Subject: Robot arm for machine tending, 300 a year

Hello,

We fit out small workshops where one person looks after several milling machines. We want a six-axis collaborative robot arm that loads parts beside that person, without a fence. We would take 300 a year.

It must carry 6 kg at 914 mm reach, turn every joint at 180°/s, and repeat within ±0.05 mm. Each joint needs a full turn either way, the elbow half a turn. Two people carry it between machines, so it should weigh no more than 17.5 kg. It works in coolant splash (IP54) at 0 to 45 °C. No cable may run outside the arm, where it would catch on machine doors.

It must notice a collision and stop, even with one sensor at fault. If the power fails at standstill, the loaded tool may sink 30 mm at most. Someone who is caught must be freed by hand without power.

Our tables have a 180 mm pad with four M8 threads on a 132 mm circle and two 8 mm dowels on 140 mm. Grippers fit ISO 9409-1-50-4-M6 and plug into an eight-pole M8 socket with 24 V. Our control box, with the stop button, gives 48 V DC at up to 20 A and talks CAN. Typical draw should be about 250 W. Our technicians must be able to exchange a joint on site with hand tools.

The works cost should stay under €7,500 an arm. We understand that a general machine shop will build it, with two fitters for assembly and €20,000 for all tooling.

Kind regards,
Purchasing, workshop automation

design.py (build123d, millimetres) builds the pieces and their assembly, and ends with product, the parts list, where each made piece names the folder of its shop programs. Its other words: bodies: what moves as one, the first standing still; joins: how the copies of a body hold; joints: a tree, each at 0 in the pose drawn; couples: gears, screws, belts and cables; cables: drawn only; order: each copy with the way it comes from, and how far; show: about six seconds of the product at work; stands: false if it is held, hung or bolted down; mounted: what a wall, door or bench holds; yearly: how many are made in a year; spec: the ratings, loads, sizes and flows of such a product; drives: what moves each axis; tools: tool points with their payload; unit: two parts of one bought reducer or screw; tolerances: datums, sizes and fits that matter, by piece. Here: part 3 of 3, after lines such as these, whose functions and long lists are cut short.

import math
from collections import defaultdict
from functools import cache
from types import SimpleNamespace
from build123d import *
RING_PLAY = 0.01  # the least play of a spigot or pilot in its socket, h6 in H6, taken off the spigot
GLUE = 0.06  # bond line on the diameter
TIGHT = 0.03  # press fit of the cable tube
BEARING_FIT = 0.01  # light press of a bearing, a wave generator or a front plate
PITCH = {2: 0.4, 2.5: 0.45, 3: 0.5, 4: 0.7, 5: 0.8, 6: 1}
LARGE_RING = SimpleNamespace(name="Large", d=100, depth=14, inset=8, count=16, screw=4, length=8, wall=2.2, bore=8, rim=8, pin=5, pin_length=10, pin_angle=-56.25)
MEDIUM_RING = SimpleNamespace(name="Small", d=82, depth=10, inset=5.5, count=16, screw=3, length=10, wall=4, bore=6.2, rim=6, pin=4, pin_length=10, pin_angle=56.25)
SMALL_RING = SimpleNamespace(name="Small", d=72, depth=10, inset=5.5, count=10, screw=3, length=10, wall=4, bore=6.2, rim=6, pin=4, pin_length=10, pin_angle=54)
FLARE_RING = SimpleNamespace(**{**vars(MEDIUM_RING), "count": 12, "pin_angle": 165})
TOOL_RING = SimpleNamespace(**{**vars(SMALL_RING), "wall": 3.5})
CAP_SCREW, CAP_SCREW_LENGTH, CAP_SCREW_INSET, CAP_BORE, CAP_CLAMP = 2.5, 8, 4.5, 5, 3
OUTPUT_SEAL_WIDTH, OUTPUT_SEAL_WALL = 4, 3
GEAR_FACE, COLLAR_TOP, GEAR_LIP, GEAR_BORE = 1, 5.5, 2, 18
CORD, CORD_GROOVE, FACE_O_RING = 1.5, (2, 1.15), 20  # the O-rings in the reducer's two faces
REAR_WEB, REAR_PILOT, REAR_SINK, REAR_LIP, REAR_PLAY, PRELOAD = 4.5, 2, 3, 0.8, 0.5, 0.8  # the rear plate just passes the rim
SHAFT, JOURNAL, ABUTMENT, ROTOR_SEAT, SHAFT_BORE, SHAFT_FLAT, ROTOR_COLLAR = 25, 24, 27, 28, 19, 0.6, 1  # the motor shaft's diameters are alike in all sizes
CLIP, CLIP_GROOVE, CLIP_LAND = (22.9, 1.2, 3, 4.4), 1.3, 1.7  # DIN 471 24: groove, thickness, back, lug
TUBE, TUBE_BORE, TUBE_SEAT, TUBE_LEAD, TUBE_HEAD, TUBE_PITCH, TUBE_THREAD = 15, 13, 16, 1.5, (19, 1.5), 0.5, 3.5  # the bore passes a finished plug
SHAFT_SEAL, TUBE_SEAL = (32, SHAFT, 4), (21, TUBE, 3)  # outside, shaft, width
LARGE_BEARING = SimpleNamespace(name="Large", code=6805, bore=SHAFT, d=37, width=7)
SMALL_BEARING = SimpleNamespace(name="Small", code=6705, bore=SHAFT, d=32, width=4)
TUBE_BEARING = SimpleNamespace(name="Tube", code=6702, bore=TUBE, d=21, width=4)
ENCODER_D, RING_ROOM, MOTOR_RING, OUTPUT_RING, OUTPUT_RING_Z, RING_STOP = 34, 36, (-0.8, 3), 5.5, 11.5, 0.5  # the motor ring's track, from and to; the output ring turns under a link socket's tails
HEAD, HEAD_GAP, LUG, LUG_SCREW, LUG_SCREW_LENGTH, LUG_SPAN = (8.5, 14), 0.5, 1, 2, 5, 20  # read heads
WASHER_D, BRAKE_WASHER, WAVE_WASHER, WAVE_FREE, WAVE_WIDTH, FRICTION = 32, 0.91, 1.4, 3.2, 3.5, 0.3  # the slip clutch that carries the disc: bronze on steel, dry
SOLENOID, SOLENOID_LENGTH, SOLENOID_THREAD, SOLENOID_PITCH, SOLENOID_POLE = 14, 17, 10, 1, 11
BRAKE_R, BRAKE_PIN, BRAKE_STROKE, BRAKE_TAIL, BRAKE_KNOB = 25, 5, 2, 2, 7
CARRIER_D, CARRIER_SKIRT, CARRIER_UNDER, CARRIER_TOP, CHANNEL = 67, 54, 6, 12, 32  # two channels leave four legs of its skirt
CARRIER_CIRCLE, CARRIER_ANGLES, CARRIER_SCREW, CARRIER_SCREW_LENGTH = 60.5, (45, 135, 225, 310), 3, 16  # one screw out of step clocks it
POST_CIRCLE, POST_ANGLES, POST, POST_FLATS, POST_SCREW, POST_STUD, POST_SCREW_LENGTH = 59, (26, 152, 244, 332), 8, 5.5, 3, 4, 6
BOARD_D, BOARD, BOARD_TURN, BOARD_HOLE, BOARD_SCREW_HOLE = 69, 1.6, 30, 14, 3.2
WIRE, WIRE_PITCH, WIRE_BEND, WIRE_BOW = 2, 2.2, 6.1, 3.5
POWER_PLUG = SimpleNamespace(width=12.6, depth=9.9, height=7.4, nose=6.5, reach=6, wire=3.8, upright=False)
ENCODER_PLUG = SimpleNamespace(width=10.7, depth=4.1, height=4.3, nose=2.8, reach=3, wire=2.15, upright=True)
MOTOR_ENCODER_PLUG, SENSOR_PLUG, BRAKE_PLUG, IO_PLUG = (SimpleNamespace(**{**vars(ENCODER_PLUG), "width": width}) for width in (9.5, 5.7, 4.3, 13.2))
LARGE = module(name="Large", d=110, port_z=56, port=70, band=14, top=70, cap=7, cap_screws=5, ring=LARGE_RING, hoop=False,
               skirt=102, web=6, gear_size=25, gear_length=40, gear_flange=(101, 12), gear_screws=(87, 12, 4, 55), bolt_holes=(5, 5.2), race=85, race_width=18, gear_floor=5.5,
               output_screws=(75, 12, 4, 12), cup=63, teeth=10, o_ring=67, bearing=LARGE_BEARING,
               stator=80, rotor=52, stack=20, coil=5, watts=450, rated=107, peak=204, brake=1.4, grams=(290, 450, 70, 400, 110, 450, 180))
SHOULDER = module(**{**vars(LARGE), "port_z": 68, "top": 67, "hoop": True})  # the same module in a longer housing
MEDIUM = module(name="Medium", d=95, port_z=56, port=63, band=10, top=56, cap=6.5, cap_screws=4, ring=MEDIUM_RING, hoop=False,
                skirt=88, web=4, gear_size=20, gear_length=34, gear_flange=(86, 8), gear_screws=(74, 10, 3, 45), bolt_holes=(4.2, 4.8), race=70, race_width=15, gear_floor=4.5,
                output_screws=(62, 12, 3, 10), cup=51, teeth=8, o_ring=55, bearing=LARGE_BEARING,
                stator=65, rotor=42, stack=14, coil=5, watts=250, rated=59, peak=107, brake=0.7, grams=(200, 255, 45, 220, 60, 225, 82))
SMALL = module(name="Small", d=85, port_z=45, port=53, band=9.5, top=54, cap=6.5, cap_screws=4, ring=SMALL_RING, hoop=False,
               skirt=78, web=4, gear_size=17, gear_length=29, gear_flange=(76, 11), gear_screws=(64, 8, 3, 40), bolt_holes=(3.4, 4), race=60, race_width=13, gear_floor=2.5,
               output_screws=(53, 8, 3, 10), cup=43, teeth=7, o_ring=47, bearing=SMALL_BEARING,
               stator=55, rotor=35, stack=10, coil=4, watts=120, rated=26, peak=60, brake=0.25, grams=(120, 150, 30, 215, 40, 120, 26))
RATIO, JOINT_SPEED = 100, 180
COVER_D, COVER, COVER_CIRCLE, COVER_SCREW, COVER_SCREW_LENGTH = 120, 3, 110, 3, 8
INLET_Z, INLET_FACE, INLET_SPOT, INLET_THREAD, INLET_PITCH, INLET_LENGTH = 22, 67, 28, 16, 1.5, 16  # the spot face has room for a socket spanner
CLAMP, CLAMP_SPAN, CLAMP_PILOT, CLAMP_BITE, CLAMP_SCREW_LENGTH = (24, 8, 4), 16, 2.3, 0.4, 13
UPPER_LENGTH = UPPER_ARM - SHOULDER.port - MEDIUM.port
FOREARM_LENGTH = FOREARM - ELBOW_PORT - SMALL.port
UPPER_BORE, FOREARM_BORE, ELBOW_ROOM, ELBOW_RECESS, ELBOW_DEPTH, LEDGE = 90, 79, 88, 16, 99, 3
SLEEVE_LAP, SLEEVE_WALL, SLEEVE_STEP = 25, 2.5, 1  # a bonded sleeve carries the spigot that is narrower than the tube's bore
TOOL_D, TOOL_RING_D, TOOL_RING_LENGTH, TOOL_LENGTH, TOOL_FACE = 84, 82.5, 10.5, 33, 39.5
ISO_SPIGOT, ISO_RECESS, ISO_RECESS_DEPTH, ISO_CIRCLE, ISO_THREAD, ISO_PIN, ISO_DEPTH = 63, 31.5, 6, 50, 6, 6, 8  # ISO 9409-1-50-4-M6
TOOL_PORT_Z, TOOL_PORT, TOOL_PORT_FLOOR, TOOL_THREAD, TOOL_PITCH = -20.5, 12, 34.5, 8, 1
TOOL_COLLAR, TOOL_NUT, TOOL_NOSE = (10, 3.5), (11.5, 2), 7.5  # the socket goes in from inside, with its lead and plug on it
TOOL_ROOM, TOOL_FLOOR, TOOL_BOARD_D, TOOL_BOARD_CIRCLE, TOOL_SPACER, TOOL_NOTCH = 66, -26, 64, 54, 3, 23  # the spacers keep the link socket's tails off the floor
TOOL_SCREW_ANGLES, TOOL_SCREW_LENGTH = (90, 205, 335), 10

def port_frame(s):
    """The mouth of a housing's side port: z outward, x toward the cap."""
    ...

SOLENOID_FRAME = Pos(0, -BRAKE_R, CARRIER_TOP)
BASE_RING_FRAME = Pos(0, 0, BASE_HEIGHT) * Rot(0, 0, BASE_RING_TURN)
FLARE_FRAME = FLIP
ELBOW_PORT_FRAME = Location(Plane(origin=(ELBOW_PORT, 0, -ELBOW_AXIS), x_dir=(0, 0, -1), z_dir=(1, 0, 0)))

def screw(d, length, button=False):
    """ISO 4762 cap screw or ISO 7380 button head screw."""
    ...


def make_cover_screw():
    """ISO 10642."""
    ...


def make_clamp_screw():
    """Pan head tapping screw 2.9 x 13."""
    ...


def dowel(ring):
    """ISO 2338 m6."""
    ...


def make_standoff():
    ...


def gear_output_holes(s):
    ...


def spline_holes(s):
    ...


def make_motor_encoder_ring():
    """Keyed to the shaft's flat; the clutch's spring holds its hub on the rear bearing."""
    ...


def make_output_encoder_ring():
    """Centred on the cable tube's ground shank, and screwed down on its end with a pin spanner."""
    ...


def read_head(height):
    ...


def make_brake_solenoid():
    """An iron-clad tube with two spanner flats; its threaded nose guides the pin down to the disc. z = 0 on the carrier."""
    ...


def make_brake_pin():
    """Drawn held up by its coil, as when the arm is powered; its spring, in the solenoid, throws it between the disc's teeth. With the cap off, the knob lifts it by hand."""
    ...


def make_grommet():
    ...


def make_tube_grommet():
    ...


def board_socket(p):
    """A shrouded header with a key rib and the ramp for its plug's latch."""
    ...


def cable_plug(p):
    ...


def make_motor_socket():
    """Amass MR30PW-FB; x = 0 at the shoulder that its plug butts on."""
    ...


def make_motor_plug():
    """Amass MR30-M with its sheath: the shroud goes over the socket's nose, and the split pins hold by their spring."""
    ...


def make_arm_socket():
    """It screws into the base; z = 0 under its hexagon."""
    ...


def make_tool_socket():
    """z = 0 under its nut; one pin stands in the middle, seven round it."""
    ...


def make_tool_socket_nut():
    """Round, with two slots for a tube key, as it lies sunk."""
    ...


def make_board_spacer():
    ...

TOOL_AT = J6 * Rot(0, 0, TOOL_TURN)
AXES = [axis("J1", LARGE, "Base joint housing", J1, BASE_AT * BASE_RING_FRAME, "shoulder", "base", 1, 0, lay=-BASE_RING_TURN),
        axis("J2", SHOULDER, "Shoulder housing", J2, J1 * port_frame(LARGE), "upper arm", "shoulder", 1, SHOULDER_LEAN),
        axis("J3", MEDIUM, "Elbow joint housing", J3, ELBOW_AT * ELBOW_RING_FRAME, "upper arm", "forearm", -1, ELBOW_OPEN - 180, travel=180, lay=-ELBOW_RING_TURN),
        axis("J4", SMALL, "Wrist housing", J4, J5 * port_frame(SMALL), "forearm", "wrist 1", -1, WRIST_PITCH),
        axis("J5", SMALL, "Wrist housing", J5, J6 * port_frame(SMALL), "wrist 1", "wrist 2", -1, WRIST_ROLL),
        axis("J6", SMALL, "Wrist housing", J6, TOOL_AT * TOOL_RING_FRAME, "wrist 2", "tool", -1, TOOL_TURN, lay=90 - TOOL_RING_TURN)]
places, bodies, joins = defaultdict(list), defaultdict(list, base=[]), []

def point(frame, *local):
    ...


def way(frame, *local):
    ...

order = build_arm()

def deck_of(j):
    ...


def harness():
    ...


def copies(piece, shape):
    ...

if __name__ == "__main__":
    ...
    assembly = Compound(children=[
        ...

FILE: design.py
        *copies("Small bright ring screw, thread lock", screw(SMALL_RING.screw, SMALL_RING.length, button=True)),  # Small bright ring screw, thread lock
        *copies("Small black ring screw, thread lock", screw(SMALL_RING.screw, SMALL_RING.length, button=True)),  # Small black ring screw, thread lock
        *copies("Small clocking pin", dowel(SMALL_RING)),  # Small clocking pin
        *copies("Brake solenoid", make_brake_solenoid()),  # Brake solenoid
        *copies("Brake pin", make_brake_pin()),  # Brake pin
        *copies("Motor encoder ring", make_motor_encoder_ring()),  # Motor encoder ring
        *copies("Output encoder ring", make_output_encoder_ring()),  # Output encoder ring
        *copies("Motor read head", read_head(MOTOR_RING[1])),  # Motor read head
        *copies("Output read head", read_head(OUTPUT_RING_Z + OUTPUT_RING - CARRIER_TOP)),  # Output read head
        *copies("Board standoff", make_standoff()),  # Board standoff
        *copies("Grommet", make_grommet()),  # Grommet
        *copies("Tube grommet", make_tube_grommet()),  # Tube grommet
        *copies("Board spacer", make_board_spacer()),  # Board spacer
        *copies("Link socket", board_socket(POWER_PLUG)),  # Link socket
        *copies("Link plug", cable_plug(POWER_PLUG)),  # Link plug
        *copies("Motor socket", make_motor_socket()),  # Motor socket
        *copies("Motor plug", make_motor_plug()),  # Motor plug
        *copies("Encoder socket", board_socket(ENCODER_PLUG)),  # Encoder socket
        *copies("Encoder plug", cable_plug(ENCODER_PLUG)),  # Encoder plug
        *copies("Motor encoder socket", board_socket(MOTOR_ENCODER_PLUG)),  # Motor encoder socket
        *copies("Motor encoder plug", cable_plug(MOTOR_ENCODER_PLUG)),  # Motor encoder plug
        *copies("Sensor socket", board_socket(SENSOR_PLUG)),  # Sensor socket
        *copies("Sensor plug", cable_plug(SENSOR_PLUG)),  # Sensor plug
        *copies("Brake socket", board_socket(BRAKE_PLUG)),  # Brake socket
        *copies("Brake plug", cable_plug(BRAKE_PLUG)),  # Brake plug
        *copies("Tool lead socket", board_socket(IO_PLUG)),  # Tool lead socket
        *copies("Tool lead plug", cable_plug(IO_PLUG)),  # Tool lead plug
        *copies("Arm socket", make_arm_socket()),  # Arm socket
        *copies("Tool socket", make_tool_socket()),  # Tool socket
        *copies("Tool socket nut", make_tool_socket_nut()),  # Tool socket nut
        *copies("Cap screw, thread lock", screw(CAP_SCREW, CAP_SCREW_LENGTH)),  # Cap screw, thread lock
        *copies("Carrier screw, thread lock", screw(CARRIER_SCREW, CARRIER_SCREW_LENGTH)),  # Carrier screw, thread lock
        *copies("Lug screw, thread lock", screw(LUG_SCREW, LUG_SCREW_LENGTH)),  # Lug screw, thread lock
        *copies("Board screw, thread lock", screw(POST_SCREW, POST_SCREW_LENGTH)),  # Board screw, thread lock
        *copies("Tool board screw, thread lock", screw(POST_SCREW, TOOL_SCREW_LENGTH)),  # Tool board screw, thread lock
        *copies("Cover screw", make_cover_screw()),  # Cover screw
        *copies("Clamp screw", make_clamp_screw()),  # Clamp screw
    ])

# ================================================================ the product
PAINT, ORANGE, STEEL, BLACK, METAL = "#dfe1e6 paint", "#e8640f anodised aluminium", "steel", "blackened steel", "aluminium"
WROUGHT, CASTING = "aluminium 6061-T6", "aluminium A356"  # the castings are A356-T6, quenched and aged before they are cut


def made(name, material, finish):
    return {name: {"folder": name.lower().replace(" ", "_"), "material": material, "finish": finish}}


def bought(name, what, finish=STEEL, **more):
    return {name: {"bought": what, "finish": finish, **more}}


def thread(d, start, end, male=False, pitch=None):
    return {"male": male, "d": d, "pitch": pitch or PITCH[d], "from": start, "to": end}


def tapped_unit(h):
    return [thread(h.d, point(mouth, 0, 0, 0), point(mouth, 0, 0, -h.tap)) for mouth in h.mouths]


def seal_piece(name, outside, shaft, width):
    return bought(name, f"rotary shaft lip seal {shaft} x {outside} x {width} NBR", "black rubber", material="rubber NBR")


def module_pieces(s):
    n = s.name
    gear = f"strain wave reducer size {s.gear_size}, {RATIO}:1, hollow cup unit with crossed roller bearing of race {s.race}"
    motor = f"frameless brushless motor {s.stator} x {s.stack}, 48 V {s.watts} W, 3000 rpm, with thermistor"
    outer, inner, cup, ring, cam, windings, magnets = s.grams
    return {**made(f"{n} cap", WROUGHT, PAINT), **made(f"{n} gasket", "foam", "black rubber"), **made(f"{n} output flange", "aluminium 7075-T6", METAL),
            **made(f"{n} cable tube", "stainless steel 304", STEEL), **made(f"{n} front plate", WROUGHT, METAL), **made(f"{n} rear plate", WROUGHT, METAL),
            **made(f"{n} motor shaft", "alloy steel 42CrMo4", STEEL),
            **bought(f"{n} output bearing outer ring", gear, material="steel", grams=outer),
            **bought(f"{n} output bearing inner ring", gear, material="steel", grams=inner, threads=tapped_unit(gear_output_holes(s))),
            **bought(f"{n} flexspline", gear, material="steel", grams=cup), **bought(f"{n} wave generator", gear, material="steel", grams=cam),
            **bought(f"{n} circular spline", gear, BLACK, material="ductile iron", grams=ring, threads=tapped_unit(spline_holes(s))),
            **bought(f"{n} stator", motor, "copper", material="steel", grams=windings), **bought(f"{n} rotor", motor, BLACK, material="steel", grams=magnets),
            **seal_piece(f"{n} output seal", s.skirt, s.collar, OUTPUT_SEAL_WIDTH), **bought(f"{n} gear O-ring", f"ORING {s.o_ring}x{CORD}", "black rubber", material="rubber NBR"),
            **bought(f"{n} wave washer", f"nested wave spring washer for shaft {JOURNAL}, free {WAVE_FREE}, {s.clutch} N at {WAVE_WASHER}: the brake holds {s.brake} N m", material="spring steel"),
            **bought(f"{n} output screw, thread lock", "ISO4762 M{}x{}".format(*s.output_screws[2:]), BLACK),
            **bought(f"{n} gear screw, thread lock", "ISO4762 M{}x{}".format(*s.gear_screws[2:]), BLACK)}


def bearing_pieces(b, what=None):
    what = what or f"thin-section ball bearing {b.code}, sealed, {b.bore} x {b.d} x {b.width}"
    return {**bought(f"{b.name} bearing inner ring", what, material="steel"), **bought(f"{b.name} bearing outer ring", what, material="steel")}


def preload_piece(b):
    return bought(f"{b.name} preload spring", f"wave spring washer for bearing {b.code}, free 2, about 60 N at {PRELOAD}", material="spring steel")


def ring_pieces(ring):
    standard = f"ISO7380 M{ring.screw}x{ring.length}"
    return {**bought(f"{ring.name} bright ring screw, thread lock", standard, "zinc steel"), **bought(f"{ring.name} black ring screw, thread lock", standard, BLACK),
            **bought(f"{ring.name} clocking pin", f"ISO2338 {ring.pin}x{ring.pin_length}", BLACK)}


def connector_pieces(kind, what, finish, grams):
    return {**bought(f"{kind} socket", f"{what} header", finish, material="PA6", grams=grams), **bought(f"{kind} plug", f"{what} keyed plug with latch", finish, material="PA6", grams=grams)}


BRAKE = "pin brake solenoid 48 V, 24 W to pull in, 1 W to hold, hardened pin applied by a 1.2 N spring"
pieces = {**made("Base", WROUGHT, "#a8929a anodised aluminium"), **made("Base cover", "PA12", "black plastic"), **made("Base gasket", "foam", "black rubber"), **made("Cable clamp", "PA12", "black plastic"),
          **made("Base joint housing", CASTING, PAINT), **made("Shoulder housing", CASTING, PAINT), **made("Elbow joint housing", CASTING, PAINT), **made("Wrist housing", CASTING, PAINT),
          **made("Shoulder hoop", WROUGHT, PAINT), **made("Upper tube", WROUGHT, ORANGE), **made("Upper sleeve", WROUGHT, METAL), **made("Elbow", WROUGHT, ORANGE),
          **made("Forearm tube", WROUGHT, ORANGE), **made("Forearm sleeve", WROUGHT, METAL), **made("Tool flange", WROUGHT, ORANGE),
          **made("Brake disc", "spring steel", BLACK), **made("Brake washer", "phosphor bronze", "bronze"), **made("Board carrier", WROUGHT, METAL), **made("Thermal pad", "silicone", "blue plastic"),
          **made("Drive board", "FR4", "green plastic"), **made("Tool board", "FR4", "green plastic"),
          **module_pieces(LARGE), **module_pieces(MEDIUM), **module_pieces(SMALL), **ring_pieces(LARGE_RING), **ring_pieces(SMALL_RING),
          **bearing_pieces(LARGE_BEARING, f"BEARING {LARGE_BEARING.code}"), **bearing_pieces(SMALL_BEARING), **bearing_pieces(TUBE_BEARING), **preload_piece(LARGE_BEARING), **preload_piece(SMALL_BEARING),
          **seal_piece("Shaft seal", *SHAFT_SEAL), **seal_piece("Tube seal", *TUBE_SEAL), **bought("Face O-ring", f"ORING {FACE_O_RING}x{CORD}", "black rubber", material="rubber NBR"),
          **bought("Circlip", f"circlip DIN 471 {JOURNAL} x {CLIP[1]}", BLACK, material="spring steel", flexible=True),
          **bought("Brake solenoid", BRAKE, "zinc steel", material="steel", grams=18, threads=[thread(SOLENOID_THREAD, [0, 0, 0], [0, 0, CARRIER_UNDER - CARRIER_TOP], True, SOLENOID_PITCH)]),
          **bought("Brake pin", BRAKE, material="steel", grams=3.5),
          **bought("Motor encoder ring", f"magnetic encoder ring {ENCODER_D} x {JOURNAL}, incremental with index", "dark grey plastic", material="steel"),
          **bought("Output encoder ring", f"magnetic encoder ring {ENCODER_D} x {OUTPUT_RING}, two tracks, absolute 19 bit", "dark grey plastic", material="steel",
                   threads=[thread(TUBE, [0, 0, OUTPUT_RING - RING_STOP - TUBE_THREAD], [0, 0, OUTPUT_RING - RING_STOP], pitch=TUBE_PITCH)]),
          **bought("Motor read head", "magnetic encoder read head 3.3 V, ABZ", "black plastic", material="PA6", grams=1),
          **bought("Output read head", "magnetic encoder read head 3.3 V, SPI, with a turn counter that counts without power", "black plastic", material="PA6", grams=2),
          **bought("Board standoff", f"hexagon standoff M3 x {POST}, male-female", "brass", material="brass",
                   threads=[thread(POST_SCREW, [0, 0, 0], [0, 0, -POST_STUD], male=True), thread(POST_SCREW, [0, 0, POST], [0, 0, POST - POST_SCREW_LENGTH])]),
          **bought("Grommet", f"split cable grommet for a hole of {BOARD_HOLE}, three cores of {WIRE}", "black rubber", material="rubber EPDM"),
          **bought("Tube grommet", f"split push-in cable grommet for a bore of {TUBE_BORE}, three cores of {WIRE}", "black rubber", material="rubber EPDM"),
          **bought("Board spacer", f"nylon spacer M3 x {TOOL_SPACER}", "white plastic", material="PA6"),
          **connector_pieces("Link", "Micro-Fit+ 2x3, two contacts a pole, 24 A,", "black plastic", 2),
          **bought("Motor socket", "Amass MR30PW-FB 3-way header, 15 A, 30 A peak", "yellow plastic", material="PA6", grams=1.5),
          **bought("Motor plug", "Amass MR30-M 3-way keyed plug with sprung pins, 15 A, 30 A peak", "yellow plastic", material="PA6", grams=1.5),
          **connector_pieces("Encoder", "JST GH 6-way", "white plastic", 0.3), **connector_pieces("Motor encoder", "JST GH 5-way", "white plastic", 0.3),
          **connector_pieces("Sensor", "JST GH 2-way", "white plastic", 0.2), **connector_pieces("Brake", "PicoBlade 2-way, 125 V 1 A,", "white plastic", 0.2),

          **connector_pieces("Tool lead", "JST GH 8-way", "white plastic", 0.4),
          **bought("Arm socket", "round panel socket connector, 5 poles, 48 V 25 A and CAN", "nickel", material="brass", grams=30,
                   threads=[thread(INLET_THREAD, [0, 0, 0], [0, 0, -INLET_LENGTH], True, INLET_PITCH)]),
          **bought("Tool socket", "round panel socket connector to IEC 61076-2-104, 8 poles, 24 V 1.5 A", "dark grey plastic", material="brass", grams=4,
                   threads=[thread(TOOL_THREAD, [0, 0, -TOOL_PITCH], [0, 0, TOOL_NOSE], True, TOOL_PITCH)]),
          **bought("Tool socket nut", f"slotted round nut M{TOOL_THREAD} x {TOOL_PITCH} with bonded seal", "dark grey plastic", material="brass",
                   threads=[thread(TOOL_THREAD, [0, 0, 0], [0, 0, TOOL_NUT[1]], pitch=TOOL_PITCH)]),
          **bought("Cap screw, thread lock", f"ISO4762 M{CAP_SCREW}x{CAP_SCREW_LENGTH}", BLACK), **bought("Carrier screw, thread lock", f"ISO4762 M{CARRIER_SCREW}x{CARRIER_SCREW_LENGTH}", BLACK),
          **bought("Lug screw, thread lock", f"ISO4762 M{LUG_SCREW}x{LUG_SCREW_LENGTH}", BLACK), **bought("Board screw, thread lock", f"ISO4762 M{POST_SCREW}x{POST_SCREW_LENGTH}", BLACK),
          **bought("Tool board screw, thread lock", f"ISO4762 M{POST_SCREW}x{TOOL_SCREW_LENGTH}", BLACK), **bought("Cover screw", f"ISO10642 M{COVER_SCREW}x{COVER_SCREW_LENGTH}", "zinc steel"),
          **bought("Clamp screw", f"TAPPING 2.9x{CLAMP_SCREW_LENGTH}", "zinc steel")}


def hinge(name, on, moves, j, **more):
    return {"name": name, "type": "hinge", "on": on, "moves": moves, "at": point(j.at, 0, 0, 0), "axis": way(j.at, 0, 0, 1), **more}


def seat(d, z, band, frame=Location()):
    """A diameter, where it lies along the frame's axis, and its band."""
    return {"at": point(frame, 0, d / 2, z), "size": band, "ra": 0.8}


def socket_seat(ring, frame=Location()):
    return seat(ring.d, -2, "H6", frame)


def spigot_seat(ring, frame=Location()):
    return seat(ring.d - RING_PLAY, -2, "h6", frame)


def module_fits(housing_name, s):
    """The seats that keep reducer, motor shaft, stator and cable tube in line, and the two screw rings."""
    b, n, bore = s.bearing, s.name, s.stator_stop
    return {housing_name: [seat(s.gear_flange[0], s.gear_end, "H6"), seat(s.stator, s.stack_start, "H7"), seat(bore, s.rear_seat - 1, "H6"), socket_seat(s.ring, port_frame(s))],
            f"{n} rear plate": [seat(b.d, s.rear_bearing + b.width / 2, "H6"), seat(bore - RING_PLAY, s.rear_seat - 1, "h6")],
            f"{n} front plate": [seat(b.d - BEARING_FIT, s.front_bearing + b.width / 2, "js6"), seat(s.front_pilot + BEARING_FIT, s.gear_end + 1, "js6")],
            f"{n} output flange": [seat(s.race, COLLAR_TOP / 2, "H6"), seat(TUBE_SEAT, GEAR_FACE - 2, "H6"), spigot_seat(s.ring)],
            f"{n} cable tube": [seat(TUBE_SEAT + TIGHT, GEAR_FACE - 2, "js6"), seat(TUBE - RING_PLAY, s.deck, "h6")]}


def bonded_fits(name, ring, bore):
    return {f"{name} sleeve": [spigot_seat(ring), seat(bore + SLEEVE_STEP - GLUE, SLEEVE_LAP / 2, "h8")]}


fits = {**module_fits("Base joint housing", LARGE), **module_fits("Shoulder housing", SHOULDER), **module_fits("Elbow joint housing", MEDIUM), **module_fits("Wrist housing", SMALL),
        **bonded_fits("Upper", MEDIUM_RING, UPPER_BORE), **bonded_fits("Forearm", SMALL_RING, FOREARM_BORE),
        "Base": [socket_seat(LARGE_RING, BASE_RING_FRAME)], "Elbow": [socket_seat(MEDIUM_RING), spigot_seat(FLARE_RING, ELBOW_PORT_FRAME * FLARE_FRAME)],
        "Upper tube": [spigot_seat(LARGE_RING), seat(UPPER_BORE + SLEEVE_STEP, UPPER_LENGTH - SLEEVE_LAP / 2, "H8")],
        "Forearm tube": [socket_seat(FLARE_RING, FLARE_FRAME), seat(FOREARM_BORE + SLEEVE_STEP, FOREARM_LENGTH - SLEEVE_LAP / 2, "H8")],
        "Tool flange": [socket_seat(TOOL_RING), seat(ISO_SPIGOT, ISO_RECESS_DEPTH / 2 - TOOL_FACE, "h8"), seat(ISO_RECESS, ISO_RECESS_DEPTH / 2 - TOOL_FACE, "H7"),
                        seat(ISO_PIN, ISO_DEPTH / 2 - TOOL_FACE, "H7", Pos(ISO_CIRCLE / 2, 0))]}


def brake_slide(j):
    """With the power off the pin goes down between two teeth of the brake disc."""
    frame = deck_of(j) * SOLENOID_FRAME
    return {"name": j.brake, "type": "slide", "on": j.link, "moves": j.brake, "at": point(frame, 0, 0, 0), "axis": way(frame, 0, 0, -1), "range": [0, BRAKE_STROKE], "holds_by": j.solenoid}


product = {
    "name": "Six-axis collaborative robot arm, 6 kg",
    "yearly": 300,
    "pieces": pieces,
    "bodies": bodies,
    "joins": joins,
    # the ranges are the controller's; in some poses far links meet inside them, and its collision check stops short; a catch disc's hinge is its slip clutch, pressed by the wave washer
    "joints": [hinge(j.name, *(j.output, j.link)[::j.sense], j, range=j.range) for j in AXES] + [hinge(j.rotor, j.link, j.rotor, j) for j in AXES]
              + [hinge(j.disc, j.rotor, j.disc, j, holds_by=j.clutch) for j in AXES] + [brake_slide(j) for j in AXES],
    "couples": [{"follows": j.rotor, "drive": j.name, "ratio": j.sense * RATIO, "between": [j.generator, j.cup], "unit": True} for j in AXES],
    "drives": [{"joint": j.name, "by": [j.stator, j.magnets], "rated": j.s.rated, "peak": j.s.peak, "speed": JOINT_SPEED, "brake": True} for j in AXES],
    "tools": [{"on": "Tool flange-1", "at": point(TOOL_AT, 0, 0, -TOOL_FACE), "payload_kg": 6}],
    # Supply. 48 V DC, 20 A peak, 250 W typical, fused in the control box, comes through the arm socket, whose fifth pole earths its shell and the base.
    #   Red (48 V) and black (0 V), 1.5 mm2 ETFE, pass from drive board to drive board, in at one link socket and out at the other, to the tool board.
    #   White is the twisted CAN pair on the same plugs. Each power core forks to two contacts
    #   Each section is made and tested with its plugs on; they pass the cable tubes and notches. A split grommet grips it at each end of a tube, and between
    #   them its cores lie loose, with more slack than the 0.9 that a full turn takes up. The first section is soldered to the arm socket and threaded in through its hole.
    # On each drive board: a 1.5 A fuse for the thin 48 V branch; from it 12 V 0.3 A for the gate drivers, and from that 3.3 V 0.2 A, both by step-down converters.
    # Motors J1 to J6: the board's three-phase bridge, 18 A rms at the peak torque of J1 and J2; yellow, green and blue leads from the three-pole motor socket, which bears 30 A.
    #   One thermistor lies in the winding (white two-core lead from the sensor socket), one at the bridge.
    # Encoders J1 to J6: the motor read head goes to the controller (grey five-core lead), the output read head to the monitor (grey six-core lead).
    # Monitor: a second processor with its own reading of position and current. It reports on CAN, and can cut the gate drivers' 12 V and the brake by itself.
    #   It does so when tool or elbow passes 0.25 m/s, worked out from all six joints' readings.
    # Brakes J1 to J6: two low-side switches in series, one for each processor; 48 V 0.5 A for 50 ms, then pulsed down to 1 W; black two-core lead from the brake socket.
    # Tool: a 1.5 A fuse, 24 V 0.8 A (step-down on the tool board), two inputs, two outputs and RS-485; grey eight-core lead to the tool socket.
    # Stop: the button, its two contactors and the brake chopper are in the control box. The drives brake, the contactors cut the 48 V, and the brake pins
    #   drop in. If the power fails at speed, the catch discs slip until the arm stands. Without power a joint turns against its clutch at 200 (J1, J2),
    #   100 (J3) or 36 N m, and is free while the knob under its cap is lifted.
    "cables": harness(),
    "order": order,
    "show": [{"move": {"J1": -35, "J2": -30, "J3": -15, "J4": -38, "J5": -21, "J6": 0}, "seconds": 1},
             {"move": {"J2": -45, "J3": -12, "J4": -50, "J6": 45}, "seconds": 0.6},
             {"move": {"J2": -5, "J3": 10, "J4": 12}, "seconds": 0.7},
             {"move": {"J1": 100, "J5": 30, "J6": 360}, "seconds": 1.8},
             {"move": {"J2": -65, "J3": 28, "J4": -30, "J5": -21}, "seconds": 0.9},
             {"move": {"J1": 0, "J2": 0, "J3": 0, "J4": 0, "J5": 0, "J6": 0}, "seconds": 2}],
    "tolerances": {piece: {"general": "ISO 2768-mK", "features": features} for piece, features in fits.items()},
    "stands": False,
    "mounted": ["Base-1"],
    "spec": {"grams": 17500, "volts": 48, "watts": 250, "ip": 54, "celsius": [0, 45], "mates": [["Tool flange-1", "PCD 50"], ["Base-1", "PCD 132"]]},
}
